Survey and mapping firms, and the integrators who fit cameras and sell complete systems to them, need a twin-motor fixed-wing airplane that is flown by camera and autopilot. One person carries it to the field, puts it together, launches it by hand and lands it on its belly on short grass. The customer fits a downward-looking payload. It flies outdoors in dry weather, in full sun.

The customers already own the battery packs: six cells, 22.2 V, 10 Ah, 66 x 170 x 58 mm, 1.33 kg. The airplane must take these as they are, and give the payload 12 V and a shutter signal.

The maker is a moulding shop for model aircraft. It can pay for moulds at this volume, but has nobody for skilled hand lay-up, and final assembly must need only glue, plugs and ordinary screws.

| Need | Target or limit |
|---|---|
| Volume | 3,000 a year |
| Span | 1,800 mm |
| Payload | 1.5 kg, 60 x 110 x 48 mm |
| Payload's clear view down | 50 mm across |
| Take-off mass with payload | 5.5 kg at most |
| Each part when taken down for transport | within 1,200 x 400 x 250 mm |
| Fitting and removing those parts | by hand, no tools |
| Manoeuvre load | 4 g with full payload |
| Gust load on each tail surface | 30 N |
| Standing thrust | at least 0.4 of take-off weight |
| Endurance without payload | 75 minutes |
| Balance shift, empty to full payload | 10 mm at most |
| Ceiling | 3,000 m |

# The design

## What the limits mean in newtons

I budget 4.25 kg for the airplane with its battery, but size the structure for 6.0 kg with payload, as foam parts tend to come out heavy. At 4 g each wing lifts 6.0 x 9.81 x 4 / 2 = 118 N; I use 120 N, acting 480 mm from the centre. Payload and battery each load the frame with up to 60 N.

Endurance allows 222 Wh x 0.8 / 1.25 h = 142 W on average. That favours a clean outline: no landing gear, and motors half sunk in cowls.

## Layout: a full nose, a thin tail

| Choice | Taken | Rejected, and why |
|---|---|---|
| Tail | Two panels in a V, 41° up | Fin and tailplane: a third panel and a third plug-in joint |
| Rear fuselage | 25 x 23 mm carbon tube | Moulded foam cone: more bulk, and it would need a spar anyway |
| Nose | Comes off | One piece: 1,291 mm overall, over the 1,200 mm limit |
| Propellers | 9 inch | 10 inch: 127 mm radius on an axis 126 mm above the floor touches the ground |
| Shell | Moulded foam | Laid-up composite: lighter, but needs the labour that the shop lacks |

The payload sits at y = 107 mm behind the wing's leading edge, and the battery, at y = -86 mm, balances the boom and tail. I estimate the balance point at 83 mm. A centred 1.5 kg payload then moves it (107 - 83) x 1.5 / 5.75 = 6 mm.

## Getting wing bending past a joint that comes apart

The moment at the joint, 124.5 mm from the centre, is 120 N x 0.3555 m = 42.7 N m. Over a root 35 mm deep, that is a 1.2 kN couple, which I won't put through foam. A carbon joiner of 11.9 x 8 mm, 640 mm long, runs through the pod into both wing spars. Its section modulus is 132 mm³, so it sees 324 MPa. An 8 mm rear tube takes twist.

The joiner has 1 mm of play at each end, so the root ribs meet and the hooks catch before it reaches its stops. The hooks only keep the panels from sliding off; a flush button releases them.

## Hollow wings that must breathe

The shop's foam weighs 150 g/L. A solid wing of about 3.2 L would weigh 0.48 kg, so each has nine cells behind 5 mm walls, closed by a glued cover underneath. At 3,000 m a sealed cell would hold about 30 kPa over the outside. Grooves 5 x 2 mm in the cover link every cell to the lead channel.

## Tail bending kept out of the hub's foam

With 30 N on each panel, the vertical part is 2 x 30 x cos 41° = 45 N, acting 488 mm behind the pod socket's mouth: 22 N m. The boom's modulus is 435 mm³, giving 51 MPa.

Each panel hangs on a 6 x 3 mm carbon spar. It leaves its support 154 mm from the load, so it sees 4.6 N m / 19.9 mm³ = 233 MPa. A moulded yoke glued into the boom holds both spars.

## Motors and control surfaces

Each propeller is driven directly by a 510 rpm/V motor running in two ball bearings. The rated 0.28 N m takes 0.28 / 0.0187 = 15 A, and the 0.47 N m peak 25 A. A 40 A controller and a 30 A fuse per motor cover that; the main board's fuses and converters aren't in the model yet. The expected thrust is 13 N each.

| Surface | Needed for 20° at 25 m/s | Available at half stall |
|---|---|---|
| Aileron | 383 Pa x 0.0277 m² x 0.058 m x 0.35 = 0.22 N m | 0.125 N m x 1.73 = 0.22 N m |
| Ruddervator | 383 Pa x 0.013 m² x 0.066 m x 0.35 = 0.12 N m | 0.08 N m x 1.5 = 0.12 N m |

The 0.35 is an assumed hinge coefficient; the last factor is the horn's lever over the servo arm's. Tape 0.06 mm thick is the hinge, because the shop's foam won't fill a web thin enough to bend. At each ruddervator's root a small pinned hinge helps it.

## Pieces at 3,000 a year

| Pieces | Material | Process and what it asks |
|---|---|---|
| Pod, nose, wings, tail, hub, surfaces, covers | Foam | Bead moulding; 1.5° draft on most deep pockets, pod and hub split at the centre |
| Root ribs, nose joint frames, lids, nose cap, horns | ASA | Injection moulding; stands sun and bonds with foam glue |
| Motor mounts, boom sockets, tail yoke | PA6-GF30 | Injection moulding; mounts and yoke are then drilled |
| Hooks | PA6 | Injection moulding, for a springy arm |
| Inner frame, payload tray, camera plate | Plywood, 3 and 4 mm | Laser cutting; flat, with tabs |
| Mount lugs | Aluminium 6061-T6 | Sawn bar, tapped M3 |
| Pushrods | Stainless steel 304 | 2 mm wire, threaded |
| Main board | FR4 | Drilled and routed, 1.6 mm thick |

Carbon tubes, motors, controllers, servos, propellers, radios and connectors are bought.

## Leads that part with the joints

Power, throttle and servo signals share one connector at each wing root. Tail leads run inside the boom. The battery feed is twisted where it passes under the compass. Each header on the main board has a size of its own, so a plug can't meet the wrong one, and all can be reached through the main hatch. The left and right wing leads carry the same four cores. With like plugs they could be swapped, and running one motor by itself before flight would start the propeller nobody expects. So the left lead has 4 pins and the right one 8, of which it uses the outer four; a 7-pin header would also take the battery's balance plug. Each motor is still run by itself before flight, to check the wiring.

Two hoses join the pitot tube and the static port to the airspeed sensor on the nose frame.

## Assembly and service

The plywood frame is glued up with its electronics, and the pod halves close round it. The centre tube, root ribs and front frame follow. The tail is built on its boom and held in the pod by one screw. Wings and tail panels plug on. The payload is strapped to its tray on the bench and goes up from below on four screws. The battery goes in last, through the nose joint.

Motor and controller come out forwards once the nacelle's top cover is off, two screws under the cowl and the controller's plug are undone, and the controller is pulled off its tape.

## Check against the brief

| Target | Verdict |
|---|---|
| 3,000 a year | Tooling suits it; not costed |
| Span 1,800 mm | Met: 1,800 mm |
| Payload size | Met: 68 x 122 x 54 mm fits |
| View down | Met: 60 mm |
| 5.5 kg with 1.5 kg payload | **Missed**: 5.75 kg at the budget; I estimate nearer 6.0 kg |
| Transport size | Met: pod with boom, and the battery floor that juts out in front, 1,164 x 249 x 171 mm; wing 783 x 347 mm |
| No tools | Met for nose, wings and tail panels |
| 4 g | Joiner at 324 MPa; to be tested |
| Tail gust | Spar at 233 MPa; the yoke's stress must still be worked out; to be tested |
| Thrust | 26 N expected against 23.5 N at 6.0 kg; to be tested |
| Endurance | To be tested |
| Balance shift | 6 mm centred, 8 mm with the payload against its rear stop; to be tested, as it rests on the estimated balance point |
| 3,000 m | Every cell is vented; to be tested |
| Battery | Met: the bay leaves 82 mm across, 199 mm along and 64 mm over the stop for 66 x 170 x 58 mm |
| 12 V and shutter signal | Not shown: one socket has pins for both, but the board still needs its 12 V converter |
| Hand launch | Not shown: the stall speed at 6.0 kg must be worked out, and the throw tested |
| Belly landing on grass | Open: see the propellers below |
| Full sun | To be tested: heat in foam, glue and closed pod |
| Only glue, plugs and screws | Only if three heat-set inserts, four tee nuts, the board's soldered connectors and the contacts on all leads come ready fitted; to be settled with suppliers |

Within 5.5 kg, the payload is 1.0 to 1.25 kg. Before release, lighter foam in wings, pod and nose must bring the airplane with its battery down to 5.5 - 1.5 = 4.0 kg, with the balance and the weaker walls and seats tested. The tail keeps its present foam, as the battery has too little room behind it to make up for a lighter tail. The model doesn't have the lighter foam yet.

Weak spots that stay open:
- The propeller tips clear a flat floor by only 11.5 mm with the wings level, so the motors must be stopped before touchdown, and a blade that stops upright may still strike the grass. Before release, folding propellers must replace these.
- Above about 25 m/s the servos no longer give full throw, and the autopilot must limit it. That speed rests on the assumed 0.35 with nothing to spare: the hinge moments must be measured, and stronger servos fitted if they come out higher.
- The tape hinges need inspection and renewal, at an interval that a wear test must set.
- Changing the payload takes a screwdriver; the buyer has yet to be asked whether that will do.

design.py (build123d, millimetres) builds the pieces and their assembly, and ends with product, the parts list, where each made piece names the folder of its shop programs. Its other words: bodies: what moves as one, the first standing still; joins: how the copies of a body hold; joints: a tree, each at 0 in the pose drawn; loops: pins that close a linkage; cables: drawn only; order: each copy with the way it comes from, and how far; show: about six seconds of the product at work; carries: the load of its use; yearly: how many are made in a year; spec: the ratings, loads, sizes and flows of such a product; drives: what moves each axis; tools: tool points with their payload; balances: it walks, flies, swims or balances. Part 1 of 3:

FILE: design.py
"""Twin-motor V-tail survey airplane, 1800 mm span.

x runs along the span toward the left wing, y aft from the wing root's leading edge, z up from the belly.
The foam is the shop's, 150 g/L, denser and stronger than EPO: wings and pod are hollowed, and balance and seats laid out, for it
"""
import functools
import math
from bisect import bisect
from itertools import accumulate

from build123d import *


GLUE, SLIP = 0.1, 0.2  # bond line; play on the diameter of what slides in
DRAFT, PIN_DRAFT, FOAM_DRAFT = 1, 0.6, 1.5
PLY = 3
UP, DOWN = (Align.CENTER, Align.CENTER, Align.MIN), (Align.CENTER, Align.CENTER, Align.MAX)

# Wing sections: x, leading edge y, trailing edge y, their heights, camber, thickness
EDGE = 2.8  # thickness of every trailing edge
JOINT_X, RIB_WIDTH, RIB_WEB, RIB_SKIRT = 124.5, 12.5, 1.6, 1.5
ROOT = (JOINT_X + RIB_WIDTH, 0, 262, 140, 126.5, 10.5, 35)
TIP = [(860, 31, 219, 140, 138, 6.5, 21), (870, 33, 219, 139.3, 137, 6.2, 20), (880, 40, 219, 137, 135, 5.4, 17),
       (890, 58, 218, 134, 132.5, 3.6, 12), (896, 85, 218, 131.5, 130.7, 2, 7), (900, 130, 217, 129.5, 129.5, 0.5, 3)]
AILERON_ENDS = (275, 185.5), (752, 178)  # hinge line in plan
SPAR_Y, SPAR_Z, SPAR_D, SPAR_LENGTH = 92, 147.5, 14, 550
JOINER_D, JOINER_BORE, JOINER_LENGTH = 11.9, 8, 640  # 324 MPa at the joint at 4 g
JOINER_PLAY = 1  # at each end, so that the ribs meet and the hooks catch before the joiner meets its stops
REAR_TUBE_Y, REAR_TUBE_Z, REAR_TUBE_D, REAR_TUBE_LENGTH = 155, 142, 8, 380
PLUG_Y, PLUG_Z, PLUG_SIZE, PLUG_DEPTH = 118, 145, (22, 8), 12
COVER_X, COVER_Y = (175, 684), (80, 120)  # spar channel
# The cover under the wing in plan, and the cells that it closes: x from and to, front y at each, rear y
COVER = [(150, 14), (294, 20), (294, 77), (352, 77), (352, 23), (850, 45), (850, 167), (432, 174), (432, COVER_Y[1]),
         (294, COVER_Y[1]), (294, 175), (196, 175), (196, COVER_Y[1]), (COVER_X[0], COVER_Y[1]), (COVER_X[0], COVER_Y[0]), (150, COVER_Y[0])]
CELLS = [(155, 289, 19, 25, 75), (201, 289, 123, 123, 170), (357, 462, 28, 33, 79), (468, 573, 33, 38, 79), (579, 678, 38, 43, 79),
         (437, 555, 105, 105, 167), (561, 678, 105, 105, 165)]
TIP_CELLS, WING_WALL = [(684, 762, 43, 46, 163), (768, 845, 47, 50, 162)], 5
# Grooves in the cover, kept free of glue, by which every cell breathes through the lead groove: from and to in plan
VENTS = [((245, 70), (245, 128)), ((368, 74), (368, 110)), ((457, 70), (773, 70)), ((550, 112), (689, 112))]
VENT_WIDTH, VENT_DEPTH = 5, 2
LEAD_GROOVE_Y, LEAD_GROOVE_TOP = (104, 117), 149.5
WING_HOOK_Y = 203

# Tail panel sections, in the panel's own frame: x along its hinge from the joint, y aft, z up and inward
TAIL_DIHEDRAL, TAIL_SWEEP, TAIL_APEX, TAIL_JOINT = 41, 4.5, (0, 761, 112), 49.5
FIN = [(RIB_WIDTH, 0, 198, 0, 0, 0, 18), (93, 17, 198, 0, 0, 0, 16), (174, 43, 197, 0, 0, 0, 13.6),
       (250, 74, 196, 0, 0, 0, 10.5), (295, 103, 195, 0, 0, 0, 8), (312, 122, 193, 0, 0, 0, 6.3),
       (322, 142, 188, 0, 0, 0, 4.5), (326, 158, 178, 0, 0, 0, 2.5)]
HUB_FILLET = [(-RIB_WIDTH, 0, 198, 0, 0, 0, 18), (-18, -2, 199.5, 0, 0, 0, 19.5), (-24, -7, 203, 0, 0, 0, 23),
              (-31, -17, 208, 0, 0, 0, 29)]
RUDDERVATOR_ENDS, RUDDERVATOR_RIB_X = ((0, 132), (197, 132)), 0.7
TAIL_SPAR_Y, TAIL_SPAR_D, TAIL_SPAR_BORE, TAIL_SPAR_X = 88, 6, 3, (-38, 172)
YOKE_ARM, YOKE_ARM_D, YOKE_WEB, YOKE_LEAD_IN = 28.5, 9.4, 2.4, 0.5  # an arm's length from the apex
YOKE_FRONT, YOKE_WALL, YOKE_WINDOW_D = 788, 1.6, 6  # its stem
TAIL_PIN_Y, TAIL_PIN_D, TAIL_PIN_LENGTH = 24, 3, 16
TAIL_PLUG_Y, TAIL_PLUG_SIZE, TAIL_PLUG_DEPTH = 53, (10, 5), 10
TAIL_COVER_WIDTH = 12
TAIL_HOOK_Y = 68

# Control surfaces and their linkages
THROW, BEVEL, HINGE_GAP, END_GAP = 20, 24, 1, 1.5
TAPE_WIDTH, TAPE_THICK, TAPE_SEAT = 19, 0.06, 0.4  # tape alone is the hinge, as a foam web so thin won't fill
KNUCKLE_D, KNUCKLE_X, KNUCKLE_LEAF = 4, (0.8, 11.8), 8
WING_SERVO = (28, 13, 30, 40, 16)  # length, thickness, height, over the lugs, arm
TAIL_SERVO = (23, 12, 27, 32, 15)
AILERON_HORN_X, TAIL_HORN_X = 139, 67  # along the hinge
AILERON_ROD, TAIL_ROD, ROD_D, ROD_THREAD = 36, 64, 2, 13
HORN_THICK, HORN_FOOT, HORN_TANG, HORN_EYE, HORN_SETBACK = 2, (14, 28), (20, 5.5), (-15, -9.5), 18
HORN_MIDDLE, HORN_KEY_D, HORN_KEY_PITCH = 4, 2.4, 6  # of foot and tang; holes for the glue to key into
BALL_WIDTH, LINK_LENGTH, LINK_SEAT = 5, 16, 7  # M2 ball links

# Pod half sections: y, crown, spine width, flank x and z, edge x, edge top and bottom, side x, keel, bilge height, flat
POD = [(-90, 149.5, 24, 35, 149, 69.6, 148, 88, 69.6, 3, 37, 36), (-57, 154, 23, 44, 153, 74, 150.5, 106, 70, 1, 44, 32),
       (-24, 158.5, 23, 52, 157.3, 89, 150, 124, 69.5, 0, 49, 28), (0, 162, 25, 62, 160, 113, 147.5, 133.5, 69, 0, 52, 26),
       (9, 163.3, 25, 67, 161.5, 126, 150.5, 132, 68.7, 0.2, 53, 25), (20, 164.7, 25, 72, 163, 135, 155, 130.5, 68.3, 0.5, 54, 25),
       (45, 167.5, 25, 75, 165.5, 141, 162, 129, 67.3, 1.5, 55, 23), (85, 170, 22, 70, 167, 142, 165.5, 128.5, 65, 4, 56, 21),
       (130, 171, 15, 55, 164, 142, 161, 127.5, 61, 9, 55, 18), (180, 169.5, 12, 40, 157, 140, 151, 127.5, 55, 18, 52, 16),
       (225, 164.5, 10, 34, 148, 137, 138, 127, 47, 30, 46, 14), (252, 160, 10, 30, 142, 130, 129.5, 126.5, 42.5, 39, 41, 13),
       (262, 158, 10, 29, 139.5, 112, 128, 125, 40.5, 43, 40, 12), (270, 157, 10, 28, 138.5, 86, 128, 124.3, 39, 46, 39, 12),
       (287, 153.5, 9, 25, 138, 62, 127.5, 123.3, 35, 52, 36, 11), (312, 149, 9, 21, 137.5, 43, 127.5, 122, 30, 62, 31, 9),
       (346, 142, 8, 17, 136, 27, 128, 118, 22, 77, 24, 7), (369, 137, 6, 12, 134.5, 17.5, 130, 112, 16.8, 87, 18, 5)]
# Rooms in the pod: depth from the centre plane, corner radius, outline in y and z
FRAME_X = 46  # outer face of the plywood side plates
FORMER_Y, REAR_FORMER_Y = 28, 183  # front faces of the two walls of the payload bay
PAYLOAD_BAY = (FORMER_Y + PLY, REAR_FORMER_Y)
BAY = (FRAME_X + GLUE, 4, [(-104, 25), (30, 25), (116, 33), (196, 82), (196, 142), (171, 146), (171, 185), (39, 185),
                           (39, 147), (20, 146), (-5, 138), (-104, 134)])
BILGE = (32, 6, [(-80, 15), (60, 14), (60, 90), (-80, 90)])
SIDE_POCKET = (55, 10, [(-72, 52), (85, 56), (85, 112), (-72, 112)])
REAR_BAY = (36, 8, [(170, 42), (238, 68), (238, 140), (170, 144)])
AIR_OUTLET = (9, 2, [(200, 15), (216, 15), (208, 70), (192, 70)])
ROOT_POCKETS = [(100, 4, [(24, 133), (80, 131), (80, 151), (42, 151), (24, 146)]), (100, 4, [(104, 131), (146, 131), (146, 148), (104, 152)]),
                (100, 3, [(164, 130), (205, 130), (205, 141), (164, 146)])]
POD_KEYS = [(-72, 143), (-50, 7.5), (12, 7), (228, 47), (320, 85), (207, 153)]
KEY_D, KEY_LENGTH = 7, 5
STIFFENER_D, STIFFENER_Y, STIFFENER_Z = 4, (-82, 178), 123
# Lids: half width, front y, rear y, corner radius, height of the ledge at front and rear
HATCH, SMALL_COVER, TONGUE = (68, 31, 180, 24, 158.5, 151.5), (20.5, -49, 1, 6, 150, 157.5), (15, 9, 88, 7, 149.5, 158)
LID_WALL, LID_PLAY, CATCH_HEIGHT = 1.6, 0.3, 1.2
CATCH, HATCH_TONGUE = (1, 12), (2.5, 30)  # reach, width
MAGNET_D, MAGNET_THICK, MAGNET_AT = 8, 3, (57, 55, 157.7)
HATCH_NOTCH, TONGUE_NOTCH = (0, 14), (9, 6.5)  # for a fingernail, and a vent: x, width
COVER_NOTCH = (0, 9)
GPS_Y, GPS_Z, GPS_SIZE = -27, 143, (25, 25, 7)

# Oval sections across y: y, half width, bottom, top, height of the widest line, fullness below and above
NOSE_Y, BAND, BAND_TAB_Z, NOSE_SKIRT = -95, 5, (47, 86), 1.9
RING = (NOSE_Y, 69.6, 3, 149.3, 78, 3.6, 5)
NOSE = [(-289, 23.5, 62, 91, 76.5, 1.8, 1.8), (-272, 36.5, 51, 100, 77, 2.1, 2.2), (-250, 48, 39.5, 110.5, 78, 2.4, 2.7),
        (-210, 60.5, 23, 125, 78, 2.9, 3.7), (-170, 66.5, 11.5, 135.5, 78, 3.3, 4.4), (-130, 68.8, 5.5, 144, 78, 3.5, 4.9),
        (NOSE_Y - BAND, 69.5, 3.2, 148.7, 78, 3.6, 5)]
NOSE_ROOM = [(-262, 22, 59, 93, 77, 2.1, 2.2), (-240, 37, 47, 103, 78, 2.4, 2.7), (-205, 48, 33, 115, 78, 3, 3.6),
             (-165, 52, 22, 125, 78, 3.6, 4.4), (-125, 53.3, 17, 133, 78, 4, 5), (-90, 54, 15, 137, 78, 4, 5)]
CAP = [(-307, 3.5, 73, 80, 76.5, 2, 2), (-299, 13.5, 67.5, 85.5, 76.5, 1.9, 1.9), NOSE[0]]
CAP_WALL, PITOT_D, PITOT_Y = 2, 4, (-309, -255)
DOOR = (82, 26, 118)  # opening of both nose frames: width, bottom, top
NOSE_PLUG_Z, NOSE_PEGS, PEG_D, PEG_LENGTH, PEG_POINT = 126, [(56, 34), (58, 122)], 4, 11, 3.5
DOOR_SOCKET_X, SENSOR_AT, SENSOR_SIZE = 27, (-24, 125.3), (18, 14, 16)  # battery socket and airspeed sensor, over the door
STATIC_PORT, STATIC_D, STATIC_LENGTH, NIPPLE = (-67, -150, 108), 3, 17, (2, 5)
CAMERA_Y, CAMERA_PLATE_Z, CAMERA_PORT = -192, 62, (26, -228, -179)  # the port's width, front and rear
RETAINER, RETAINER_WASHER = (46.5, 58.9), (9, 0.8)  # the screws that keep the camera plate in
TRANSMITTER_Y, TRANSMITTER_SIZE, FINS = -214, (32, 24, 8), (7, 1.2, 8)  # number, thickness, height
CAMERA_PLATE = [(40, -240), (44, -205), (51.5, -140)]  # its left edge
FORK_GAP = 6  # between that plate and the battery's front, for the transmitter's lead
HUB = [(714, 16.6, 102, 135.6, 119, 2, 2), (722, 19.5, 93, 137.5, 119, 2.1, 2.2), (740, 22, 86, 140, 120, 2.2, 2.4),
       (770, 24, 84, 142, 121, 2.2, 2.6), (820, 26.5, 87, 142, 121, 2.1, 2.6), (880, 22.5, 93, 136.5, 119, 2.1, 2.6),
       (940, 14.5, 100, 129, 117, 2.1, 2.4), (965, 10, 105, 127, 117, 2, 2.1), (977, 6.5, 110, 124.5, 118, 2, 2),
       (982, 2.5, 115.5, 120.5, 118, 2, 2)]
HUB_TENONS = [(29, 45), (95, 172)]  # between the rib's bosses
HUB_KEYS = [(765, 92.5), (875, 108), (935, 113)]
HUB_SLOT = (815, 11, 5)

# Boom and its sockets: length from the mouth, screws, key rings
BOOM_D, BOOM_WALL, BOOM_Z, BOOM_Y = 25, 1, 119, (184, 808)
POD_SOCKET_Y, HUB_SOCKET_Y = 372, 711
POD_SOCKET, HUB_SOCKET = (190, [120], [45, 85]), (97, [58, 89], [30, 73])
SOCKET_WALL, COLLAR, SOCKET_BOSS, SOCKET_FLANGE = 1.5, 3, (8, 17.5), (17.5, 28)
SLEEVE_D, SLEEVE_LENGTH = 4, 24.6  # glued in the boom and no longer than it is thick, so that they come out with it
INSERT_LENGTH, BOOM_KEY = 4, (4, 8)  # the key's width and length

# Nacelle, about its own centre plane
MOTOR_X, MOTOR_Y, MOTOR_Z = 323, -13, 126
COWL = [(-30, 20.3, 105.5, 146.5, MOTOR_Z, 3.8, 4.2), (-7, 22.4, 96.5, 153.5, 138, 2.9, 3.4), (6, 22.7, 96, 155, 140, 2.9, 3.4)]
COWL_STEP_Z, COWL_WALL, COWL_BORE, COWL_VENT = 134, 1.6, 18.7, (4.4, 149.3)
NACELLE = [(-7, 22.4, 96.5, 153.5, 140, 2.9, 3.3), (10, 22.8, 96, 155.3, 140, 2.9, 3.3), (40, 22.6, 97, 160, 140, 2.9, 3.3),
           (82, 21.5, 100.5, 163.2, 140, 2.9, 3.3), (115, 19, 110, 158, 140, 2.7, 2.8), (140, 13, 124, 151, 140, 2.3, 2.3),
           (154, 5, 136, 144, 140, 2, 2)]
FIREWALL, FIREWALL_HEIGHT = 3, 26
LUG_SIZE, LUG_X, LUG_Y, LUG_END, EAR = (8, 42, 5), 12.5, -1, 4.5, 2.5  # the bar, its screw
MOTOR_HOLES = [(d / 2 * math.cos(math.radians(a)), d / 2 * math.sin(math.radians(a)))
               for d, a in ((25, 45), (19, 135), (25, 225), (19, 315))]  # the 19 x 25 motor base
ESC_SIZE, ESC_Y, ESC_Z, ESC_AIR = (12, 60, 28), 46, 106, 2.2
ESC_PLUG, ESC_PLUG_Y, MOTOR_PLUG, MOTOR_LEAD_Z = (5.2, 15.6), 36, (12, 5.2), 110.5
SERVO_PLUG_AT = (367, 133, 141.4)
PROP_SEAT, PROP_HUB, PROP_PITCH, PROP_POSE = 51, 10, 190, (-5.7, -4.2)  # 9 x 7.5 inch
BLADE = [(5, 11, 6), (15, 13, 4.6), (30, 20, 3.4), (50, 24, 2.8), (70, 22.5, 2.3), (90, 17.5, 1.7), (106, 11.5, 1.2),
         (114.5, 5, 0.8)]  # radius, chord, thickness

# Hook: x from the joint into the piece that carries it, z outward from the skin
HOOK_WIDTH, HOOK_LENGTH, HOOK_ARM, HOOK_BASE, HOOK_BARB, HOOK_BUTTON = 8, 29, (-6.2, -3.6), (-11.6, -9.6), 1.5, (2.8, 10.8)
HOOK_REACH, HOOK_TAPER = 7, 1.3  # of the prongs

# Plywood frame and what it carries
FLOOR_Z, DECK_Z, FRAME_FRONT, FRAME_REAR = 36, 113, -88, 192
FLOOR_TABS, DECK_TABS, FORMER_TABS, REAR_FORMER_TABS, TAB = (-68, -28, 12), (-45, 12, 95, 150), (66, 94), (95, 122), 18
SIDE_WINDOWS = [(-56, 77, 48, 58), (-1, 77, 44, 58), (68, 74, 56, 62), (137, 89, 66, 34)]  # y, z, length, height
BATTERY_SIZE, BATTERY_Y, STRAP_Y, STRAP_WIDTH, PAD = (66, 170, 58), -86, (-146, -109), 20, 2  # the bay takes packs to 77 x 195 x 66
BATTERY_FRONT, STOP_HEIGHT, TAB_X = BATTERY_Y - BATTERY_SIZE[1] / 2, 10, 18
TRAY_WIDTH, TRAY_Z, TRAY_THICK, LEDGE_SIZE, LEDGE_NUT = 80, 49, 4, (68, 14), (24, 9)  # a nut's x, and its distance from the former
PAYLOAD_Y, PAYLOAD_SIZE, PAYLOAD_STRAP_Y, LENS_D = sum(PAYLOAD_BAY) / 2, (68, 122, 54), 42, 60  # the largest payload; straps from its middle
BELLY_POCKETS = [(-47, 64, 20, 19), (47, 58, 20, 32)]  # y from the bay's middle, width, length, floor
BOARD_SIZE, BOARD_RADIUS, BOARD_Y, BOARD_THICK, SPACER = (82, 96), 3, 120, 1.6, 6
BOARD_HOLES = [(x, y) for x in (-37, 37) for y in (-44, 44)]  # all under the hatch's opening
XT60_AT, XT60_PITCH, XT60_SIZE = (6, -39), 7.2, (15.6, 8.4)
TWIST_Y, TWIST_TURNS, TWIST_RADIUS = (-66, 40), 3, 2.4  # of the two leads from the door's socket to the board
XT30_AT, XT30_PITCH, XT30_SIZE = (29.5, -11.5), 5, (5.2, 10.2)
# JST XH headers, all between the two wing tubes: x, y, pins. Each has a size of its own, so no plug fits a wrong one.
# None has 7 pins, as the battery's balance plug does. The right wing's lead uses the outer four of its 8.
SOCKETS = {"autopilot": (0, -14, 15), "left wing": (31, 3, 4), "right wing": (-26, 3, 8), "nose": (-20, 13, 6), "tail": (0, 13, 5),
           "payload": (17, 13, 3)}
XH_PITCH, ALARM_SIZE, ALARM_Z = 2.5, (40, 25, 11), 75
AUTOPILOT_AT, RECEIVER_AT, RADIO_AT = (-22, 42), (29, 54), (-27, -54)
AUTOPILOT_SIZE, RECEIVER_SIZE, RADIO_SIZE = (38, 55, 13), (26, 32, 8), (26, 34, 10)


# ---------------------------------------------------------------- shapes that the pieces are built from

def slope(degrees):
    return math.tan(math.radians(degrees))


def facing(origin, normal, x_dir=None):
    return Plane(origin, x_dir=x_dir or ((0, 1, 0) if normal[0] else (1, 0, 0)), z_dir=normal)


def slab(x=(-1000, 1000), y=(-1000, 1100), z=(-400, 400)):
    return Solid.make_box(x[1] - x[0], y[1] - y[0], z[1] - z[0], Plane((x[0], y[0], z[0])))


def prism(plane, points, depth, draft=DRAFT, radius=0):
    """An outline on the plane, drawn along its normal and narrowing by the draft."""
    corners = [Vector(p) for p in points]
    if sum(a.cross(b).Z for a, b in zip(corners, corners[1:] + corners[:1])) < 0:
        corners.reverse()
    sides = [(b - a).normalized() for a, b in zip(corners, corners[1:] + corners[:1])]
    outlines = []
    for z in (0, depth):
        inset, edges, ends = z * slope(draft), [], []
        for corner, before, after in zip(corners, sides[-1:] + sides, sides):
            turn = math.atan2(before.cross(after).Z, before.dot(after))
            inward = Vector(0, 0, 1).cross(before + after).normalized()
            tip = corner + inward * (inset / math.cos(turn / 2)) + Vector(0, 0, z)
            r = radius and math.copysign(radius, turn) - inset
            run = r * math.tan(turn / 2)
            ends.append((tip - before * run, tip + inward * r * (1 / math.cos(turn / 2) - 1), tip + after * run))
        for arc, following in zip(ends, ends[1:] + ends[:1]):
            if radius:
                edges.append(Edge.make_three_point_arc(*arc))
            edges.append(Edge.make_line(arc[2], following[0]))
        outlines.append(Wire(edges))
    return Solid.make_loft(outlines, ruled=True).moved(plane.location)


def pocket(plane, width, length, depth, draft=DRAFT, radius=0):
    """A drafted block from the plane, width by length at its far end; round if the radius is half the width."""
    more = depth * slope(draft)
    if 2 * radius >= max(width, length):
        return Solid.make_cone(radius + more, radius, depth, plane) if draft else Solid.make_cylinder(radius, depth, plane)
    a, b = width / 2 + more, length / 2 + more
    return prism(plane, [(-a, -b), (a, -b), (a, b), (-a, b)], depth, draft, radius and radius + more)


def pin(plane, d, depth, draft=PIN_DRAFT):
    return pocket(plane, d, d, depth, draft, d / 2)


def ruled(*outlines):
    return Solid.make_loft([Wire.make_polygon(points) for points in outlines], ruled=True)


def even(rows, count):
    """Rows at even steps, on curves that pass through the given ones and never overshoot them."""
    steps = [max(abs(v - u) for u, v in zip(a, b)) for a, b in zip(rows, rows[1:])]
    rates = [[(v - u) / h for u, v in zip(a, b)] for a, b, h in zip(rows, rows[1:], steps)]
    middle = [[2 * p * q / (p + q) if p * q > 0 else 0 for p, q in zip(a, b)] for a, b in zip(rates, rates[1:])]
    slopes, out = [rates[0], *middle, rates[-1]], []
    for i in range(count):
        s, k = i * sum(steps) / (count - 1), 0
        while k < len(steps) - 1 and s > steps[k]:
            s, k = s - steps[k], k + 1
        t, h = s / steps[k], steps[k]
        out.append([(1 + 2 * t) * (1 - t) ** 2 * a + t * (1 - t) ** 2 * h * p + t * t * (3 - 2 * t) * b + t * t * (t - 1) * h * q
                    for a, b, p, q in zip(rows[k], rows[k + 1], slopes[k], slopes[k + 1])])
    return out


def row_at(rows, place):
    """The section at a place, in a straight line between its neighbours."""
    k = min(max(bisect([r[0] for r in rows], place), 1), len(rows) - 1)
    a, b = rows[k - 1], rows[k]
    return [u + (v - u) * (place - a[0]) / (b[0] - a[0]) for u, v in zip(a, b)]


def skin_z(row, y, side):
    """Height of an aerofoil's upper (1) or lower (-1) skin: a NACA four-digit section with a blunt trailing edge."""
    _, lead, trail, z_lead, z_trail, camber, thick = row
    f = min(max((y - lead) / (trail - lead), 0), 1)
    arch = camber * (1 - ((f - 0.4) / (0.4 if f < 0.4 else 0.6)) ** 2)
    half = 5 * thick * (0.2969 * f ** 0.5 - 0.126 * f - 0.3516 * f ** 2 + 0.2843 * f ** 3 - 0.1036 * f ** 4) + EDGE / 2 * f
    return z_lead + (z_trail - z_lead) * f + arch + side * half


def skin_angle(row, y, side):
    return math.degrees(math.atan((skin_z(row, y + 5, side) - skin_z(row, y - 5, side)) / 10))


def aerofoil(row, x=None, inset=0, short=0):
    """The section's outline at x, drawn in by inset and ending short of the trailing edge."""
    x, lead, trail = row[0] if x is None else x, row[1], row[2]
    inner = (x, lead + inset, *row[2:])
    points = []
    for k in range(-14, 15):
        y, side = inner[1] + (trail - short - inner[1]) * (k / 14) ** 2, 1 if k < 0 else -1
        steep = (skin_z(row, y + 0.01, side) - skin_z(row, y, side)) / 0.01 if inset else 0
        half = (skin_z(row, y, 1) - skin_z(row, y, -1)) / 2
        room = max(half - inset * math.hypot(1, steep), 0.5 * (skin_z(inner, y, 1) - skin_z(inner, y, -1)) / 2 * (y < lead + 10))
        points.append(Vector(x, y, skin_z(row, y, 0) + side * room * (k != 0)))
    return Wire([Edge.make_spline(points, parameters=list(range(29))), Edge.make_line(points[-1], points[0])])


def oval(row, y=None, inset=0, half=False):
    """A section across y, from an ellipse (fullness 2) to nearly square (5); half: its left side only."""
    y, wide, mid = row[0] if y is None else y, row[1] - inset, row[4]
    fine = []
    for k in range(401):
        high, n = (row[2] + inset - mid, row[5]) if k < 200 else (row[3] - inset - mid, row[6])
        turn = k * math.pi / 400
        fine.append(Vector(wide * math.sin(turn) ** (2 / n) * (k < 400), y, mid + high * abs(math.cos(turn)) ** (2 / n)))
    run = [0, *accumulate((b - a).length for a, b in zip(fine, fine[1:]))]
    spots = [(bisect(run, s := run[-1] * k / 20) - 1, s) for k in range(1, 20)]
    side = [fine[0], *(fine[i] + (fine[i + 1] - fine[i]) * ((s - run[i]) / (run[i + 1] - run[i])) for i, s in spots), fine[-1]]
    if half:
        return Wire([Edge.make_spline(side, parameters=list(range(21))), Edge.make_line(side[-1], side[0])])
    ring = side + [Vector(-p.X, y, p.Z) for p in side[-2:0:-1]]
    return Wire([Edge.make_spline(ring, periodic=True, parameters=list(range(41)))])


def hull(rows, count, half=False):
    return Solid.make_loft([oval(row, half=half) for row in even(rows, count)])


def sleeve(*wires):
    return Solid.make_loft(wires, ruled=True)


def other_hand(piece):
    with BuildPart() as part:
        add(piece)
        mirror(about=Plane.YZ, mode=Mode.REPLACE)
    return part.part


def opposite(place, flip="X"):
    """The mirrored place on the right side, for a piece that is symmetric in its own flip axis."""
    plane = Plane(place)
    origin, x_dir, z_dir = (Vector(-v.X, v.Y, v.Z) for v in (plane.origin, plane.x_dir, plane.z_dir))
    return Plane(origin, x_dir * (-1 if flip == "X" else 1), z_dir * (-1 if flip == "Z" else 1)).location


def pair(place, flip="X"):
    return [place, opposite(place, flip)]


def point(place, x=0, y=0, z=0):
    return tuple(round(v, 3) + 0 for v in (place * Pos(x, y, z)).position)


def way(place, x=0, y=0, z=0):
    return tuple(round(v, 5) + 0 for v in (place * Pos(x, y, z)).position - place.position)


# ---------------------------------------------------------------- places

WING = [ROOT, TIP[0]]
WING_JOINT = Pos(JOINT_X, 0, 0)
COVER_TOP = SPAR_Z - SPAR_D / 2 - GLUE
TAIL = Pos(*TAIL_APEX) * Rot(0, -TAIL_DIHEDRAL, 0) * Pos(TAIL_JOINT, 0, 0) * Rot(0, 0, TAIL_SWEEP)
SPAR_APEX = TAIL_SPAR_Y * slope(TAIL_SWEEP) - TAIL_JOINT / math.cos(math.radians(TAIL_SWEEP))  # where the tail spars' lines meet
SPAR_WAY = Vector(way(TAIL, 1))
YOKE_AT = Plane(point(TAIL, SPAR_APEX, TAIL_SPAR_Y), (1, 0, 0), Vector(1, 0, 0).cross(SPAR_WAY)).location  # the plane of both spars, z forward
NACELLE_AT = Pos(MOTOR_X, 0, 0)
MOTOR_AT = facing((MOTOR_X, MOTOR_Y, MOTOR_Z), (0, -1, 0)).location
BOARD_AT = Pos(0, BOARD_Y, DECK_Z + PLY + SPACER)
LEDGES = [Pos(0, y, TRAY_Z + TRAY_THICK) * Rot(0, 0, turn) for y, turn in zip(PAYLOAD_BAY, (0, 180))]
TRAY_SCREWS = [place * Pos(side * LEDGE_NUT[0], LEDGE_NUT[1], 0) for place in LEDGES for side in (1, -1)]
NOSE_HOOK = facing((RING[1], NOSE_Y, sum(BAND_TAB_Z) / 2), (1, 0, 0), (0, -1, 0)).location


class Root:
    """A plug-in joint: its aerofoil, its hook, and its ports as y, z, size across, size high, boss length."""

    def __init__(self, row, hook_y, short, ports):
        self.row, self.short, self.ports = row, short, ports
        self.hook = Pos(0, hook_y, skin_z(row, hook_y, 1)) * Rot(skin_angle(row, hook_y, 1), 0, 0)


WING_ROOT = Root(ROOT, WING_HOOK_Y, 5, [(SPAR_Y, SPAR_Z, SPAR_D, SPAR_D, 12), (PLUG_Y, PLUG_Z, *PLUG_SIZE, 6),
                                        (REAR_TUBE_Y, REAR_TUBE_Z, REAR_TUBE_D, REAR_TUBE_D, 12)])
TAIL_ROOT = Root(FIN[0], TAIL_HOOK_Y, 8, [(TAIL_SPAR_Y, 0, TAIL_SPAR_D, TAIL_SPAR_D, 12), (TAIL_PLUG_Y, 0, *TAIL_PLUG_SIZE, 6),
                                          (TAIL_PIN_Y, 0, TAIL_PIN_D, TAIL_PIN_D, 8)])


class Control:
    """A control surface: the places of its hinge, tape, horn, servo and pushrod on the panel."""

    def __init__(self, rows, ends, horn_x, servo, rod):
        a, b = (Vector(x, y, skin_z(row_at(rows, max(x, rows[0][0])), y, 1) - TAPE_SEAT) for x, y in ends)
        along = (b - a).normalized()
        self.length, self.servo_size = (b - a).length, servo
        self.hinge = Plane(a, along, Vector(0, 0, 1) - along * along.Z).location
        self.seat = self.hinge * Rot(skin_angle(row_at(rows, (a.X + b.X) / 2), (a.Y + b.Y) / 2, 1), 0, 0)
        x, y, z = point(self.hinge, horn_x)
        row = row_at(rows, x)
        foot = skin_z(row, y + HORN_SETBACK, -1) - z - GLUE
        self.horn = self.hinge * Pos(horn_x, HORN_SETBACK, foot) * Rot(skin_angle(row, y + HORN_SETBACK, -1), 0, 0)
        self.eye = self.horn * Pos(0, *HORN_EYE)
        _, eye_y, eye_z = (self.hinge.inverse() * self.eye).position
        reach = rod + 2 * LINK_SEAT
        shaft_z = skin_z(row, y - reach + 10, -1) - z + servo[1] / 2
        rise = eye_z - shaft_z + servo[4]
        self.servo = self.hinge * Pos(horn_x, eye_y - math.sqrt(reach ** 2 - rise ** 2), shaft_z)
        self.arm_tip = self.servo * Pos(0, 0, -servo[4])
        self.rod = self.arm_tip * Pos((HORN_THICK + BALL_WIDTH) / 2, 0, 0) * Rot(math.degrees(math.asin(rise / reach)), 0, 0)
        self.rod_end = self.rod * Pos(0, reach, 0) * Rot(180, 0, 0)
        self.lever = math.hypot(eye_y, eye_z) / servo[4]

    def cut_out(self, start):
        """The room in the panel for the surface, from start along the hinge."""
        levels = [(3, 0), (-40, 43 * slope(FOAM_DRAFT))]
        return ruled(*([(start - END_GAP / 2 - m, -HINGE_GAP / 2 - m, z), (self.length + END_GAP / 2 + m, -HINGE_GAP / 2 - m, z),
                        (self.length + END_GAP / 2 + m, 100 + m, z), (start - END_GAP / 2 - m, 100 + m, z)] for z, m in levels)).moved(self.hinge)

    def outline(self, start):
        """What the surface takes of the panel: bevelled under the hinge, drafted at its ends."""
        outlines = []
        for z in (1, -30):
            m, front = END_GAP / 2 + (1 - z) * slope(DRAFT), HINGE_GAP / 2 - z * slope(BEVEL)
            outlines.append([(start + m, front, z), (self.length - m, front, z), (self.length - m, 100, z), (start + m, 100, z)])
        return ruled(*outlines).moved(self.hinge)

    def tape_seat(self, start):
        return slab((start - 0.2, self.length + 0.2), (-TAPE_WIDTH / 2 - 0.2, TAPE_WIDTH / 2 + 0.2), (0, 4)).moved(self.seat)

    def horn_slot(self):
        return pocket(Plane((0, HORN_MIDDLE, -2)), HORN_THICK + 0.2, HORN_TANG[0] + 0.4, HORN_TANG[1] + 2.3).moved(self.horn)

    def servo_pockets(self):
        """Pockets from below for the case, its lugs and its arm"""
        length, thick, height, lugs, _ = self.servo_size
        middle, depth = (length - thick) / 2, thick / 2 + GLUE + 12
        sizes = [(-3 - height / 2, middle, height + 0.4, length + 0.4, 0), (-11, middle, 3, lugs + 0.6, 0.3), (0, 0, 8, 20, 1)]
        return [pocket(Plane((x, y, -12)), w, l, depth - less, FOAM_DRAFT).moved(self.servo) for x, y, w, l, less in sizes]


AILERON = Control(WING, AILERON_ENDS, AILERON_HORN_X, WING_SERVO, AILERON_ROD)
RUDDERVATOR = Control(FIN, RUDDERVATOR_ENDS, TAIL_HORN_X, TAIL_SERVO, TAIL_ROD)


# ---------------------------------------------------------------- hooks, root ribs and lids

def make_hook():
    """Double hook: two tapered prongs on a sprung arm, let go by 5 N or more on the flush button. It holds wings, tail panels and nose."""
    (under, over), (floor, base), back, catch = HOOK_ARM, HOOK_BASE, HOOK_LENGTH, -RIB_WEB - GLUE - SLIP
    foot, (near, far), tip = RIB_WEB + GLUE, HOOK_BUTTON, -HOOK_REACH
    profile = [(tip, under + 0.5), (tip + 3, under), (back - 3.4, under), (back - 3.4, base), (foot + 2, base), (foot + 2, base + 1.6),
               (foot, base + 1.6), (foot, floor), (back, floor), (back, over), (far, over), (far, -0.7), (far - 0.8, 0), (near + 0.8, 0),
               (near, -0.7), (near, over), (catch, over), (catch, over + HOOK_BARB), (catch - 1, over + HOOK_BARB), (tip, over - 1)]
    taper = [(tip, HOOK_TAPER - HOOK_WIDTH / 2), (tip, -HOOK_WIDTH), (catch - 1, -HOOK_WIDTH), (catch - 1, -HOOK_WIDTH / 2)]
    with BuildPart() as hook:
        add(prism(Plane.XZ, profile, HOOK_WIDTH / 2, PIN_DRAFT))
        add(prism(Plane.XY.offset(floor), taper, -floor, 0), mode=Mode.SUBTRACT)
        mirror(about=Plane.XZ)
        for side in (1, -1):  # the button is cored from both sides
            add(pocket(facing(((near + far) / 2, side * 5, -2.4), (0, -side, 0)), 4.4, 2, 5, PIN_DRAFT, 0.8), mode=Mode.SUBTRACT)
        add(prong_slot(), mode=Mode.SUBTRACT)
    return hook.part


def prong_slot(reach=9):
    return pocket(facing((-reach, 0, -4), (1, 0, 0)), 1.4, 6, reach + 0.5, PIN_DRAFT)


def hook_window(carrier):
    """What a hook needs of a rib or frame: a window in the web, and in the one that carries it a notch in the skirt."""
    top = HOOK_ARM[1] + GLUE + carrier * (HOOK_BARB + 0.2)
    window = slab((-1, RIB_WEB + 1), (-HOOK_WIDTH / 2 - 0.3, HOOK_WIDTH / 2 + 0.3), (HOOK_ARM[0] - 2, top))
    notch = pocket(facing((16, 0, -0.4), (-1, 0, 0)), HOOK_WIDTH + 0.6, 3.6, 16 - HOOK_BUTTON[0] + 0.4)
    return [window, notch] if carrier else [window]


def hook_pockets(carrier):
    """What a hook needs of the foam behind a rib or frame"""
    if not carrier:
        return [pocket(facing((-1, 0, -4.6), (1, 0, 0)), HOOK_WIDTH + 1, 8, 9.5)]
    low, high = HOOK_BASE[0] - 0.05, HOOK_ARM[1] + 0.2
    return [pocket(facing((-1, 0, (low + high) / 2), (1, 0, 0)), HOOK_WIDTH + 0.3, high - low, HOOK_LENGTH + 1.5, PIN_DRAFT),
            pocket(facing((-1, 0, -2), (1, 0, 0)), HOOK_WIDTH + 1.6, 5, RIB_WIDTH + 0.2)]


def port(y, z, across, high, start, end, more, draft=PIN_DRAFT):
    """A round or oblong prism along x from start to end, where it is larger than the port by more."""
    radius = (across + more) / 2 if across == high else 1 + more / 2
    return pocket(facing((start, y, z), (1 if end > start else -1, 0, 0)), across + more, high + more, abs(end - start), draft, radius)


def rib(root, carrier):
    """A root rib: a web at the joint, a skirt round the foam's tenon, and a boss at each port."""
    with BuildPart() as part:
        add(sleeve(aerofoil(root.row, GLUE, -0.1, -0.1), aerofoil(root.row, RIB_WIDTH - GLUE, 0.05, 0.1)))
        add(sleeve(aerofoil(root.row, RIB_WEB + GLUE, RIB_SKIRT - 0.1, root.short),
                   aerofoil(root.row, RIB_WIDTH + 1, RIB_SKIRT - 0.3, root.short - 0.3)), mode=Mode.SUBTRACT)
        add([port(y, z, a, h, 1, length, 2 * RIB_SKIRT, DRAFT) for y, z, a, h, length in root.ports])
        add([port(y, z, a, h, length + 1, -0.1, SLIP, 0.75) for y, z, a, h, length in root.ports], mode=Mode.SUBTRACT)
        add([tool.moved(root.hook) for tool in hook_window(carrier)], mode=Mode.SUBTRACT)
    return part.part


def tenon(root):
    """The end of the foam, inside a rib's skirt"""
    short = 2.3 * root.short
    return sleeve(aerofoil(root.row, RIB_WEB + 2 * GLUE, RIB_SKIRT + 0.1, short + 0.3), aerofoil(root.row, RIB_WIDTH + 1, RIB_SKIRT - 0.1, short))


def root_pockets(root, carrier, depths):
    """Pockets in the foam for a rib's bosses, for what passes its ports, and for the hook"""
    tools = [port(y, z, a, h, 0, length + 0.4, 2 * RIB_SKIRT + 0.3, DRAFT) for y, z, a, h, length in root.ports]
    tools += [port(y, z, a, h, 1, depth, 2 * GLUE) for (y, z, a, h, _), depth in zip(root.ports, depths) if depth]
    return tools + [tool.moved(root.hook) for tool in hook_pockets(carrier)]


def make_left_wing_rib():
    return rib(WING_ROOT, True)


def make_right_wing_rib():
    return other_hand(make_left_wing_rib())


def make_right_pod_rib():
    return rib(WING_ROOT, False)


def make_left_pod_rib():
    return other_hand(make_right_pod_rib())


def make_right_hub_rib():
    return rib(TAIL_ROOT, False)


def make_left_hub_rib():
    return other_hand(make_right_hub_rib())


def knuckle_room():
    return pin(facing((-1, 0, 0), (1, 0, 0)), KNUCKLE_D + 0.4, RIB_WIDTH + 0.7, FOAM_DRAFT).moved(RUDDERVATOR.hinge)


def make_left_tail_rib():
    with BuildPart() as part:
        add(rib(TAIL_ROOT, True))
        add([RUDDERVATOR.cut_out(-5), knuckle_room()], mode=Mode.SUBTRACT)
    return part.part


def make_right_tail_rib():
    return other_hand(make_left_tail_rib())


def make_left_ruddervator_rib():
    with BuildPart() as part:
        add(rib(TAIL_ROOT, True))
        add(RUDDERVATOR.outline(-5), mode=Mode.INTERSECT)
        add([slab(x=(-5, RUDDERVATOR_RIB_X)), knuckle_room()], mode=Mode.SUBTRACT)
    return part.part


def make_right_ruddervator_rib():
    return other_hand(make_left_ruddervator_rib())


def ledge(lid):
    """The plane that a lid rests on, with its origin under the lid's front edge."""
    _, front, rear, _, z_front, z_rear = lid
    return Pos(0, front, z_front) * Rot(math.degrees(math.atan2(z_rear - z_front, rear - front)), 0, 0)


def lid_length(lid):
    return math.hypot(lid[2] - lid[1], lid[5] - lid[4])


def lid_prism(lid, more, draft):
    """An upright prism on a lid's outline. Its ends lean from the centre line, for the draft of the pod's halves."""
    half, front, rear, radius, *heights = lid
    half, front, rear, lean = half + more, front - more, rear + more, half * slope(DRAFT)
    outline = [(0, front), (half, front + lean), (half, rear - lean), (0, rear), (-half, rear - lean), (-half, front + lean)]
    return prism(Plane.XY.offset(min(heights) - 1), outline, 30, draft, radius + more)


def lid_shell(lid, skin):
    """The left half of a lid: the skin within its outline, with a rim down to the ledge."""
    with BuildPart() as part:
        add(lid_prism(lid, 0, DRAFT) & slab(x=(0, 100)))
        add(skin, mode=Mode.INTERSECT)
        split(bisect_by=Plane(ledge(lid)))
        add(lid_prism(lid, -LID_WALL - 0.1, DRAFT) & skin.moved(Pos(-0.5, 0, -LID_WALL)) & slab(x=(-0.2, 100)), mode=Mode.SUBTRACT)
    return part.part


def lid_catches(lid, catches):
    """A barb with a lead-in at the foot of the rim, in front and behind"""
    length, out = lid_length(lid), []
    for start, sign, (reach, width) in zip((0, length), (-1, 1), catches):
        barb = [(-1, 0), (reach - 1, 0), (reach, CATCH_HEIGHT), (reach - 0.1, CATCH_HEIGHT + 0.5), (-1, CATCH_HEIGHT + 1.1)]
        out.append(prism(Plane.YZ.offset(-width / 2), [(start + sign * y, z) for y, z in barb], width, 0).moved(ledge(lid)))
    return out


def lid_recess(lid, catches):
    """A lid's recess in the left half of the pod, with a slot for each barb."""
    length, lift = lid_length(lid), Pos(lid[0], 0, -0.05) * Rot(0, -PIN_DRAFT, 0)
    recess = lid_prism(lid[:4] + (lid[4] - 2, lid[5] - 2), LID_PLAY, 0) & slab(x=(-lid[0] - 1, 5), z=(0, 60)).moved(ledge(lid) * lift)
    slots = [pocket(facing((-1, y, 0.8), (1, 0, 0)), 2 * reach + 1, 2.6, width / 2 + 2).moved(ledge(lid))
             for y, (reach, width) in zip((0, length), catches)]
    return [recess, *slots]


def nail_notch(lid, x, width):
    return pocket(Plane((x, lid[1], 180), z_dir=(0, 0, -1)), width, 7, 180 - lid[4] - 3, DRAFT, 2.8)


def magnet_boss():
    with BuildPart() as boss:
        with Locations(MAGNET_AT):
            Cone(MAGNET_D / 2 + 1.1, MAGNET_D / 2 + 1.3, 12, align=UP)
            Cylinder((MAGNET_D + GLUE) / 2, MAGNET_THICK, align=UP, mode=Mode.SUBTRACT)
            Cone(MAGNET_D / 2 - 0.4, MAGNET_D / 2 - 0.6, 12, align=UP, mode=Mode.SUBTRACT)
    return boss.part.solid()


def make_main_hatch():
    """A tongue holds it behind, a barb and two magnets in front."""
    with BuildPart() as hatch:
        add(lid_shell(HATCH, pod_skin()))
        add(magnet_boss() & pod_skin().moved(Pos(0, 0, -LID_WALL / 2)))
        mirror(about=Plane.YZ)
        add(lid_catches(HATCH, (CATCH, HATCH_TONGUE)))
        add(nail_notch(HATCH, *HATCH_NOTCH), mode=Mode.SUBTRACT)
    return hatch.part


def make_small_cover():
    with BuildPart() as cover:
        add(lid_shell(SMALL_COVER, pod_skin()))
        mirror(about=Plane.YZ)
        add(lid_catches(SMALL_COVER, (CATCH, CATCH)))
        add(nail_notch(SMALL_COVER, *COVER_NOTCH), mode=Mode.SUBTRACT)
    return cover.part


def make_nacelle_tongue():
    """The cover of the speed controller's pocket, held by a barb at each end."""
    with BuildPart() as tongue:
        add(lid_shell(TONGUE, nacelle_skin()))
        mirror(about=Plane.YZ)
        add(lid_catches(TONGUE, (CATCH, CATCH)))
        add(nail_notch(TONGUE, *TONGUE_NOTCH), mode=Mode.SUBTRACT)
    return tongue.part


# ---------------------------------------------------------------- pod

def pod_section(y, crown, spine, flank_x, flank_z, edge, up, low, side, keel, bilge, flat):
    """Half a section: from the crown out to the edge of the wing fillet, back under it, and round the bilge to the keel."""
    over, rim, drop = edge - side, up - low, min(26, 0.35 * (low - keel))
    nose, lift = min(0.8 * rim, 0.25 * edge), 0.02 * over
    poles = [(0, crown), (spine, crown - 0.02 * spine), (flank_x, flank_z), (edge - nose, up), (edge, up - 0.25 * rim),
             (edge, low + 0.2 * rim), (edge - min(nose, 0.3 * over), low), (side + min(22, 0.4 * over), low - 0.1 * drop - lift),
             (side, low - 0.3 * drop - lift), (side, low - drop), (side, keel + bilge), (0.6 * side + 0.4 * flat, keel + 0.2 * bilge),
             (flat, keel + 0.02 * flat), (0, keel)]
    poles = [Vector(x, y, z) for x, z in poles]
    return Wire([Edge.make_bspline(poles, [0, 0, 0, *range(12), 11, 11, 11], 3), Edge.make_line(poles[-1], poles[0])])


@functools.cache
def pod_skin():
    return Solid.make_loft([pod_section(*row) for row in even(POD, 60)]) & slab(x=(-10, JOINT_X - RIB_WIDTH))


def room(depth, radius, outline):
    return prism(Plane.YZ.offset(-1), outline, depth + 1, FOAM_DRAFT, radius)


def keys(places, pegs):
    """Pegs on the left half, sockets in the right one"""
    if pegs:
        return [pin(facing((1, y, z), (-1, 0, 0)), KEY_D - 1, KEY_LENGTH + 1, 5) for y, z in places]
    return [pin(facing((-1, y, z), (1, 0, 0)), KEY_D - 0.8, KEY_LENGTH + 1.5, 5) for y, z in places]


def socket_place(mouth_y, toward):
    return Pos(0, mouth_y, BOOM_Z) * Rot(0, 0, 0 if toward > 0 else 180)


def socket_seat(socket, place, beyond):
    """The bed of a boom socket in the foam, with a well over each screw"""
    (length, screws, rings), radius = socket, BOOM_D / 2 + SOCKET_WALL + 0.2
    tools = [Solid.make_cylinder(radius, length + beyond, facing((0, 0, 0), (0, 1, 0))),
             slab((-SOCKET_FLANGE[0] - 0.3, SOCKET_FLANGE[0] + 0.3), (SOCKET_FLANGE[1] - 0.3, length + 0.3), (-SOCKET_WALL - 0.2, SOCKET_WALL + 0.2))]
    tools += [Solid.make_cylinder(radius + 1.6, 2.1, facing((0, y - 1.05, 0), (0, 1, 0))) for y in rings]
    for y in screws:
        tools += [Solid.make_cylinder(SOCKET_BOSS[0] / 2 + 0.5, 2 * SOCKET_BOSS[1] + 0.4, Plane((0, y, -SOCKET_BOSS[1] - 0.2))),
                  Solid.make_cylinder(3.2, 55, Plane((0, y, 0)))]
    return [tool.moved(place) for tool in tools]


@functools.cache
def pod_rooms():
    """All that is open to the centre plane."""
    gps = [(GPS_Y - 13.5, GPS_Z), (GPS_Y + 12, GPS_Z), (GPS_Y + 12, 125), (GPS_Y + 22, 125), (GPS_Y + 22, 175), (GPS_Y - 13.5, 175)]
    groove = pocket(facing((FRAME_X - 2, sum(STIFFENER_Y) / 2, STIFFENER_Z), (1, 0, 0)),
                    STIFFENER_Y[1] - STIFFENER_Y[0] + 1, STIFFENER_D + GLUE, STIFFENER_D + 2 + 2 * GLUE)
    over_tube = pocket(facing((FRAME_X - 2, SPAR_Y, SPAR_Z + SPAR_D / 2 + 2), (1, 0, 0)), SPAR_D - 2, 12, HATCH[0] - FRAME_X + 2)
    x, y, z = MAGNET_AT
    magnet = pocket(facing((FRAME_X - 2, y, z - GLUE), (1, 0, 0)), MAGNET_D + SLIP, 2 * MAGNET_THICK, x + MAGNET_D / 2 - FRAME_X + 2.1, PIN_DRAFT)
    belly = pocket(facing((-1, PAYLOAD_Y, 45), (1, 0, 0)), PAYLOAD_BAY[1] - PAYLOAD_BAY[0], 110, TRAY_WIDTH / 2 + 1.5, PIN_DRAFT)
    return [*(room(*r) for r in (BAY, BILGE, SIDE_POCKET, REAR_BAY, AIR_OUTLET, *ROOT_POCKETS)), belly,
            prism(Plane.YZ.offset(-1), gps, 14.5, PIN_DRAFT), groove, over_tube, magnet,
            *lid_recess(HATCH, (CATCH, HATCH_TONGUE)), *lid_recess(SMALL_COVER, (CATCH, CATCH)),
            *socket_seat(POD_SOCKET, socket_place(POD_SOCKET_Y, -1), 4)]

def pod_front_pockets():
    catch = [tool.moved(NOSE_HOOK * Rot(0, 0, 180)) for tool in hook_pockets(False)]
    pegs = [pin(facing((x, NOSE_Y, z), (0, 1, 0)), PEG_D + 1, PEG_LENGTH + 1) for x, z in NOSE_PEGS]
    return [*catch, *pegs, pin(facing((RETAINER[0], NOSE_Y, RETAINER[1]), (0, 1, 0)), RETAINER_WASHER[0] + 1, 4.5)]


@functools.cache
def pod_blank():
    inboard = JOINT_X - FRAME_X + 2
    with BuildPart() as pod:
        add(pod_skin())
        add(tenon(WING_ROOT).mirror(Plane.YZ).moved(WING_JOINT))
        add(sleeve(oval(RING, NOSE_Y + RIB_WEB + 2 * GLUE, RIB_SKIRT + 0.1, True), oval(RING, NOSE_Y + BAND + 1, RIB_SKIRT - 0.1, True)))
        for tool in pod_rooms():
            add(tool, mode=Mode.SUBTRACT)
        add([tool.mirror(Plane.YZ).moved(WING_JOINT) for tool in root_pockets(WING_ROOT, False, [inboard] * 3)], mode=Mode.SUBTRACT)
        add(pod_front_pockets(), mode=Mode.SUBTRACT)
    return pod.part


def make_left_pod_half():
    with BuildPart() as half:
        add(pod_blank())
        add(keys(POD_KEYS, True))
    return half.part


def make_right_pod_half():
    with BuildPart() as half:
        add(pod_blank())
        add(keys(POD_KEYS, False), mode=Mode.SUBTRACT)
        mirror(about=Plane.YZ, mode=Mode.REPLACE)
    return half.part


def belly_plug(more=0.0):
    """The room of the belly hatch, from under the keel up to the tray."""
    length = PAYLOAD_BAY[1] - PAYLOAD_BAY[0] - 1
    return prism(Plane((0, PAYLOAD_Y, -1)), [(a * (TRAY_WIDTH / 2 + 0.3 + more), b * (length / 2 + more)) for a, b in ((-1, -1), (1, -1), (1, 1), (-1, 1))],
                 TRAY_Z - GLUE + 1, DRAFT)


def belly_hollows():
    """The lens port, wells for the tray's screws, grooves for the straps, and pockets under them."""
    down = lambda x, y: Plane((x, y, TRAY_Z + 1), z_dir=(0, 0, -1))
    return [pin(down(0, PAYLOAD_Y), LENS_D, TRAY_Z + 2, FOAM_DRAFT), *(pin(down(*point(place)[:2]), 6.4, TRAY_Z + 2) for place in TRAY_SCREWS),
            *(pocket(down(0, PAYLOAD_Y + side * PAYLOAD_STRAP_Y), TRAY_WIDTH + 2, STRAP_WIDTH + 1, 3) for side in (1, -1)),
            *(pocket(down(0, PAYLOAD_Y + y), wide, long, TRAY_Z + 1 - floor, FOAM_DRAFT, 4) for y, wide, long, floor in BELLY_POCKETS)]


def make_belly_hatch():
    """It is glued under the payload tray, and comes out with it"""
    with BuildPart() as hatch:
        add(belly_plug() & pod_skin())
        mirror(about=Plane.YZ)
        add(belly_hollows(), mode=Mode.SUBTRACT)
    return hatch.part


def socket_half(socket):
    """Half of a boom socket: two are glued together, and their flanges, rings and bosses key them into the foam."""
    (length, screws, rings), radius = socket, BOOM_D / 2 + SOCKET_WALL + 0.05
    along = facing((0, 0, 0), (0, 1, 0))
    with BuildPart() as half:
        with BuildSketch(along):
            Circle(radius)
        extrude(amount=length)
        with BuildSketch(along):
            Circle(radius + 1.3)
        extrude(amount=COLLAR - GLUE)
        with BuildSketch(*[along.offset(y - 0.7) for y in rings]):
            Circle(radius + 1.5)
        extrude(amount=1.4)
        with BuildSketch():
            with Locations((0, (SOCKET_FLANGE[1] + length) / 2)):
                Rectangle(2 * SOCKET_FLANGE[0], length - SOCKET_FLANGE[1])
        extrude(amount=SOCKET_WALL)
        add([pin(Plane((0, y, 5)), SOCKET_BOSS[0], SOCKET_BOSS[1] - 5, DRAFT) for y in screws])
        split(bisect_by=Plane.XY)
        with BuildSketch(along):
            Circle((BOOM_D + SLIP) / 2)
        extrude(amount=length, mode=Mode.SUBTRACT)
        add(Solid.make_cone(BOOM_D / 2 + 1, BOOM_D / 2, 1.5, along), mode=Mode.SUBTRACT)
        with Locations(*[(0, y, SOCKET_BOSS[1]) for y in screws]):
            Hole(SLEEVE_D / 2)  # passes the screw in the upper half, and takes an M3 insert in the lower
    return half.part


def make_pod_socket_half():
    """Its front end lies in the rear former. A shoulder there stops the boom, and a key turns it so that the screw finds its sleeve."""
    stop, bore = POD_SOCKET_Y - BOOM_Y[0], BOOM_D / 2 - BOOM_WALL
    shoulder, (wide, long) = facing((0, stop, 0), (0, 1, 0)), BOOM_KEY
    key = [(-0.6, stop - long), (0.6, stop - long), (wide / 2, stop - long + 3), (wide / 2, stop + 1), (-wide / 2, stop + 1), (-wide / 2, stop - long + 3)]
    with BuildPart() as half:
        with BuildSketch(shoulder):
            Circle(BOOM_D / 2 + 1)
            Circle(bore - 0.5, mode=Mode.SUBTRACT)
        extrude(amount=POD_SOCKET[0] - stop)
        split(bisect_by=Plane.XY)
        add(prism(Plane.XY.offset(bore - 0.4), key, 2, 0))
        add(socket_half(POD_SOCKET))
    return half.part


def make_hub_socket_half():
    return socket_half(HUB_SOCKET)


# ---------------------------------------------------------------- nose

def frame_holes(sign):
    """The door for the battery and the port for the nose's plug, from the side of the skirt."""
    start, toward = NOSE_Y + sign * 9, (0, -sign, 0)
    door = pocket(facing((0, start, (DOOR[1] + DOOR[2]) / 2), toward), DOOR[0], DOOR[2] - DOOR[1], 9.1, DRAFT, 5)
    return [door, pocket(facing((0, start, NOSE_PLUG_Z), toward), PLUG_SIZE[0] + GLUE, PLUG_SIZE[1] + GLUE, 9.1, PIN_DRAFT, 1)]


def plug_collar(sign):
    return pocket(facing((0, NOSE_Y + sign, NOSE_PLUG_Z), (0, sign, 0)), PLUG_SIZE[0] + 2.8, PLUG_SIZE[1] + 2.8, 5, PIN_DRAFT, 2.4)


def make_pod_frame():
    socket = facing((DOOR_SOCKET_X, NOSE_Y, NOSE_PLUG_Z), (0, 1, 0))
    with BuildPart() as frame:
        add(sleeve(oval(RING, NOSE_Y + GLUE, -0.1), oval(RING, NOSE_Y + BAND - GLUE, 0)))
        add(sleeve(oval(RING, NOSE_Y + RIB_WEB + GLUE, RIB_SKIRT - 0.1), oval(RING, NOSE_Y + BAND + 1, RIB_SKIRT - 0.25)), mode=Mode.SUBTRACT)
        add([plug_collar(1), pocket(socket.offset(1), XT60_SIZE[0] + 2.8, XT60_SIZE[1] + 2.8, 9, PIN_DRAFT, 1.4)])
        add([*frame_holes(1), pocket(socket.offset(11).reverse(), XT60_SIZE[0] + GLUE, XT60_SIZE[1] + GLUE, 11.1, PIN_DRAFT)], mode=Mode.SUBTRACT)
        for side in (1, -1):  # room for the heads of the camera plate's screws
            head = facing((side * (RETAINER[0] - 5), NOSE_Y + 3, RETAINER[1]), (0, -1, 0))
            add(pocket(head, RETAINER_WASHER[0] + 11, RETAINER_WASHER[0] + 1, 3.1, DRAFT, 4), mode=Mode.SUBTRACT)
        add([hook_window(False)[0].moved(place * Rot(0, 0, 180)) for place in pair(NOSE_HOOK, "Y")], mode=Mode.SUBTRACT)
        with BuildSketch(Plane.XZ.offset(-NOSE_Y)):
            with Locations(*[(side * x, z) for x, z in NOSE_PEGS for side in (1, -1)]):
                Circle(PEG_D / 2 + 0.1)
        extrude(amount=-3, mode=Mode.SUBTRACT)
    return frame.part


def band_tabs(more):
    """Where the nose's band widens round a hook."""
    (low, high), reach = BAND_TAB_Z, RIB_WIDTH + more
    outline = [(NOSE_Y + 1, low - 7 - more), (NOSE_Y - reach, low + 1.5 - more), (NOSE_Y - reach, high - 1.5 + more), (NOSE_Y + 1, high + 7 + more)]
    return prism(Plane.YZ.offset(-80), outline, 160, 0)


def plate_slot(start, end, half, play):
    """The camera plate slides in from behind: through the frame, until its front corners lie in the foam"""
    plane = facing((0, start, CAMERA_PLATE_Z + (PLY + play) / 2 - GLUE), (0, 1 if end > start else -1, 0))
    return pocket(plane, 2 * half, PLY + play, abs(end - start), PIN_DRAFT)


def make_nose_frame():
    deep = NOSE_Y - RIB_WIDTH - 1
    with BuildPart() as frame:
        add(sleeve(oval(RING, NOSE_Y - GLUE, -0.1), oval(RING, deep, 0.3)))
        add(slab(y=(NOSE_Y - BAND + GLUE, NOSE_Y + 2)) + band_tabs(-GLUE), mode=Mode.INTERSECT)
        add(sleeve(oval(RING, NOSE_Y - RIB_WEB - GLUE, NOSE_SKIRT), oval(RING, deep, NOSE_SKIRT - 0.2)), mode=Mode.SUBTRACT)
        add(plug_collar(-1))
        for side in (1, -1):  # bosses for the camera plate's screws, and pointed pegs that find the pod frame before the hooks do
            boss = facing((side * RETAINER[0], NOSE_Y - 1, RETAINER[1]), (0, -1, 0))
            add(pin(boss, 6.2, 10))
            add(pin(boss.offset(10.1).reverse(), 2.2, 11.2, 0.5), mode=Mode.SUBTRACT)
            for x, z in NOSE_PEGS:
                peg = facing((side * x, NOSE_Y - 1, z), (0, 1, 0))
                add(pin(peg, PEG_D - 0.2, PEG_LENGTH - PEG_POINT + 1))
                add(Solid.make_cone(PEG_D / 2 - 0.1, 0.6, PEG_POINT, peg.offset(PEG_LENGTH - PEG_POINT + 1)))
        notch = facing((DOOR_SOCKET_X, NOSE_Y - 3, DOOR[2] + 4), (0, 1, 0))  # for the battery's plug
        add([*frame_holes(-1), pocket(notch, XT60_SIZE[0] + 4, 2 * (NOSE_PLUG_Z - DOOR[2]) + 4, 3, DRAFT, 2)], mode=Mode.SUBTRACT)
        add(plate_slot(NOSE_Y - 12, NOSE_Y + 1, CAMERA_PLATE[-1][0] + 0.4, 0.4), mode=Mode.SUBTRACT)
        add([tool.moved(place) for tool in hook_window(True) for place in pair(NOSE_HOOK, "Y")], mode=Mode.SUBTRACT)
    return frame.part


@functools.cache
def nose_rooms():
    hooks = [tool.moved(place) for tool in hook_pockets(True) for place in pair(NOSE_HOOK, "Y")]
    (_, front), (half, bend), _ = CAMERA_PLATE
    return [hull(NOSE_ROOM, 14), *hooks, plate_slot(bend + 5, front - 0.5, half + SLIP, SLIP + GLUE)]


def pitot_way():
    return pin(facing((0, CAP[0][0], CAP[0][4]), (0, 1, 0)), PITOT_D + 0.2, NOSE_ROOM[0][0] - CAP[0][0] + 1)


def camera_port():
    """The camera looks down through it, and its front scoops the air for the video transmitter's fins"""
    wide, front, rear = CAMERA_PORT
    return pocket(Plane((0, (front + rear) / 2, 0)), wide, rear - front, 48, 3, 12)


def static_hole():
    """Drilled for the static port: place, diameter, depth"""
    return [(Pos(*STATIC_PORT) * facing((-2, 0, 0), (1, 0, 0)).location, STATIC_D + GLUE, STATIC_LENGTH + 4)]


def nose_blank():
    with BuildPart() as nose:
        add(hull(NOSE, 16))
        add(band_tabs(0), mode=Mode.SUBTRACT)
        add(sleeve(oval(RING, NOSE_Y - RIB_WEB - 2 * GLUE, NOSE_SKIRT + 0.2), oval(RING, NOSE_Y - BAND - 0.5, NOSE_SKIRT + 0.05)))
        add(sleeve(oval(RING, NOSE_Y - BAND, NOSE_SKIRT + 0.3), oval(RING, NOSE_Y - RIB_WIDTH - 1, NOSE_SKIRT + 0.1)) & band_tabs(1))
        add(sleeve(*(oval(row_at(CAP, y), inset=CAP_WALL + 0.5) for y in (CAP[-1][0] - 6, CAP[-1][0] + 1))))
        add([*nose_rooms(), pitot_way(), camera_port()], mode=Mode.SUBTRACT)
    return nose.part


def make_nose():
    with BuildPart() as nose:
        add(nose_blank())
        for place, d, depth in static_hole():
            with Locations(place):
                Cylinder(d / 2, depth, align=UP, mode=Mode.SUBTRACT)
    return nose.part


def cap_room():
    return sleeve(*(oval(row_at(CAP, y), inset=CAP_WALL) for y in (CAP[0][0] + 2.5, CAP[1][0], CAP[-1][0] + 1)))
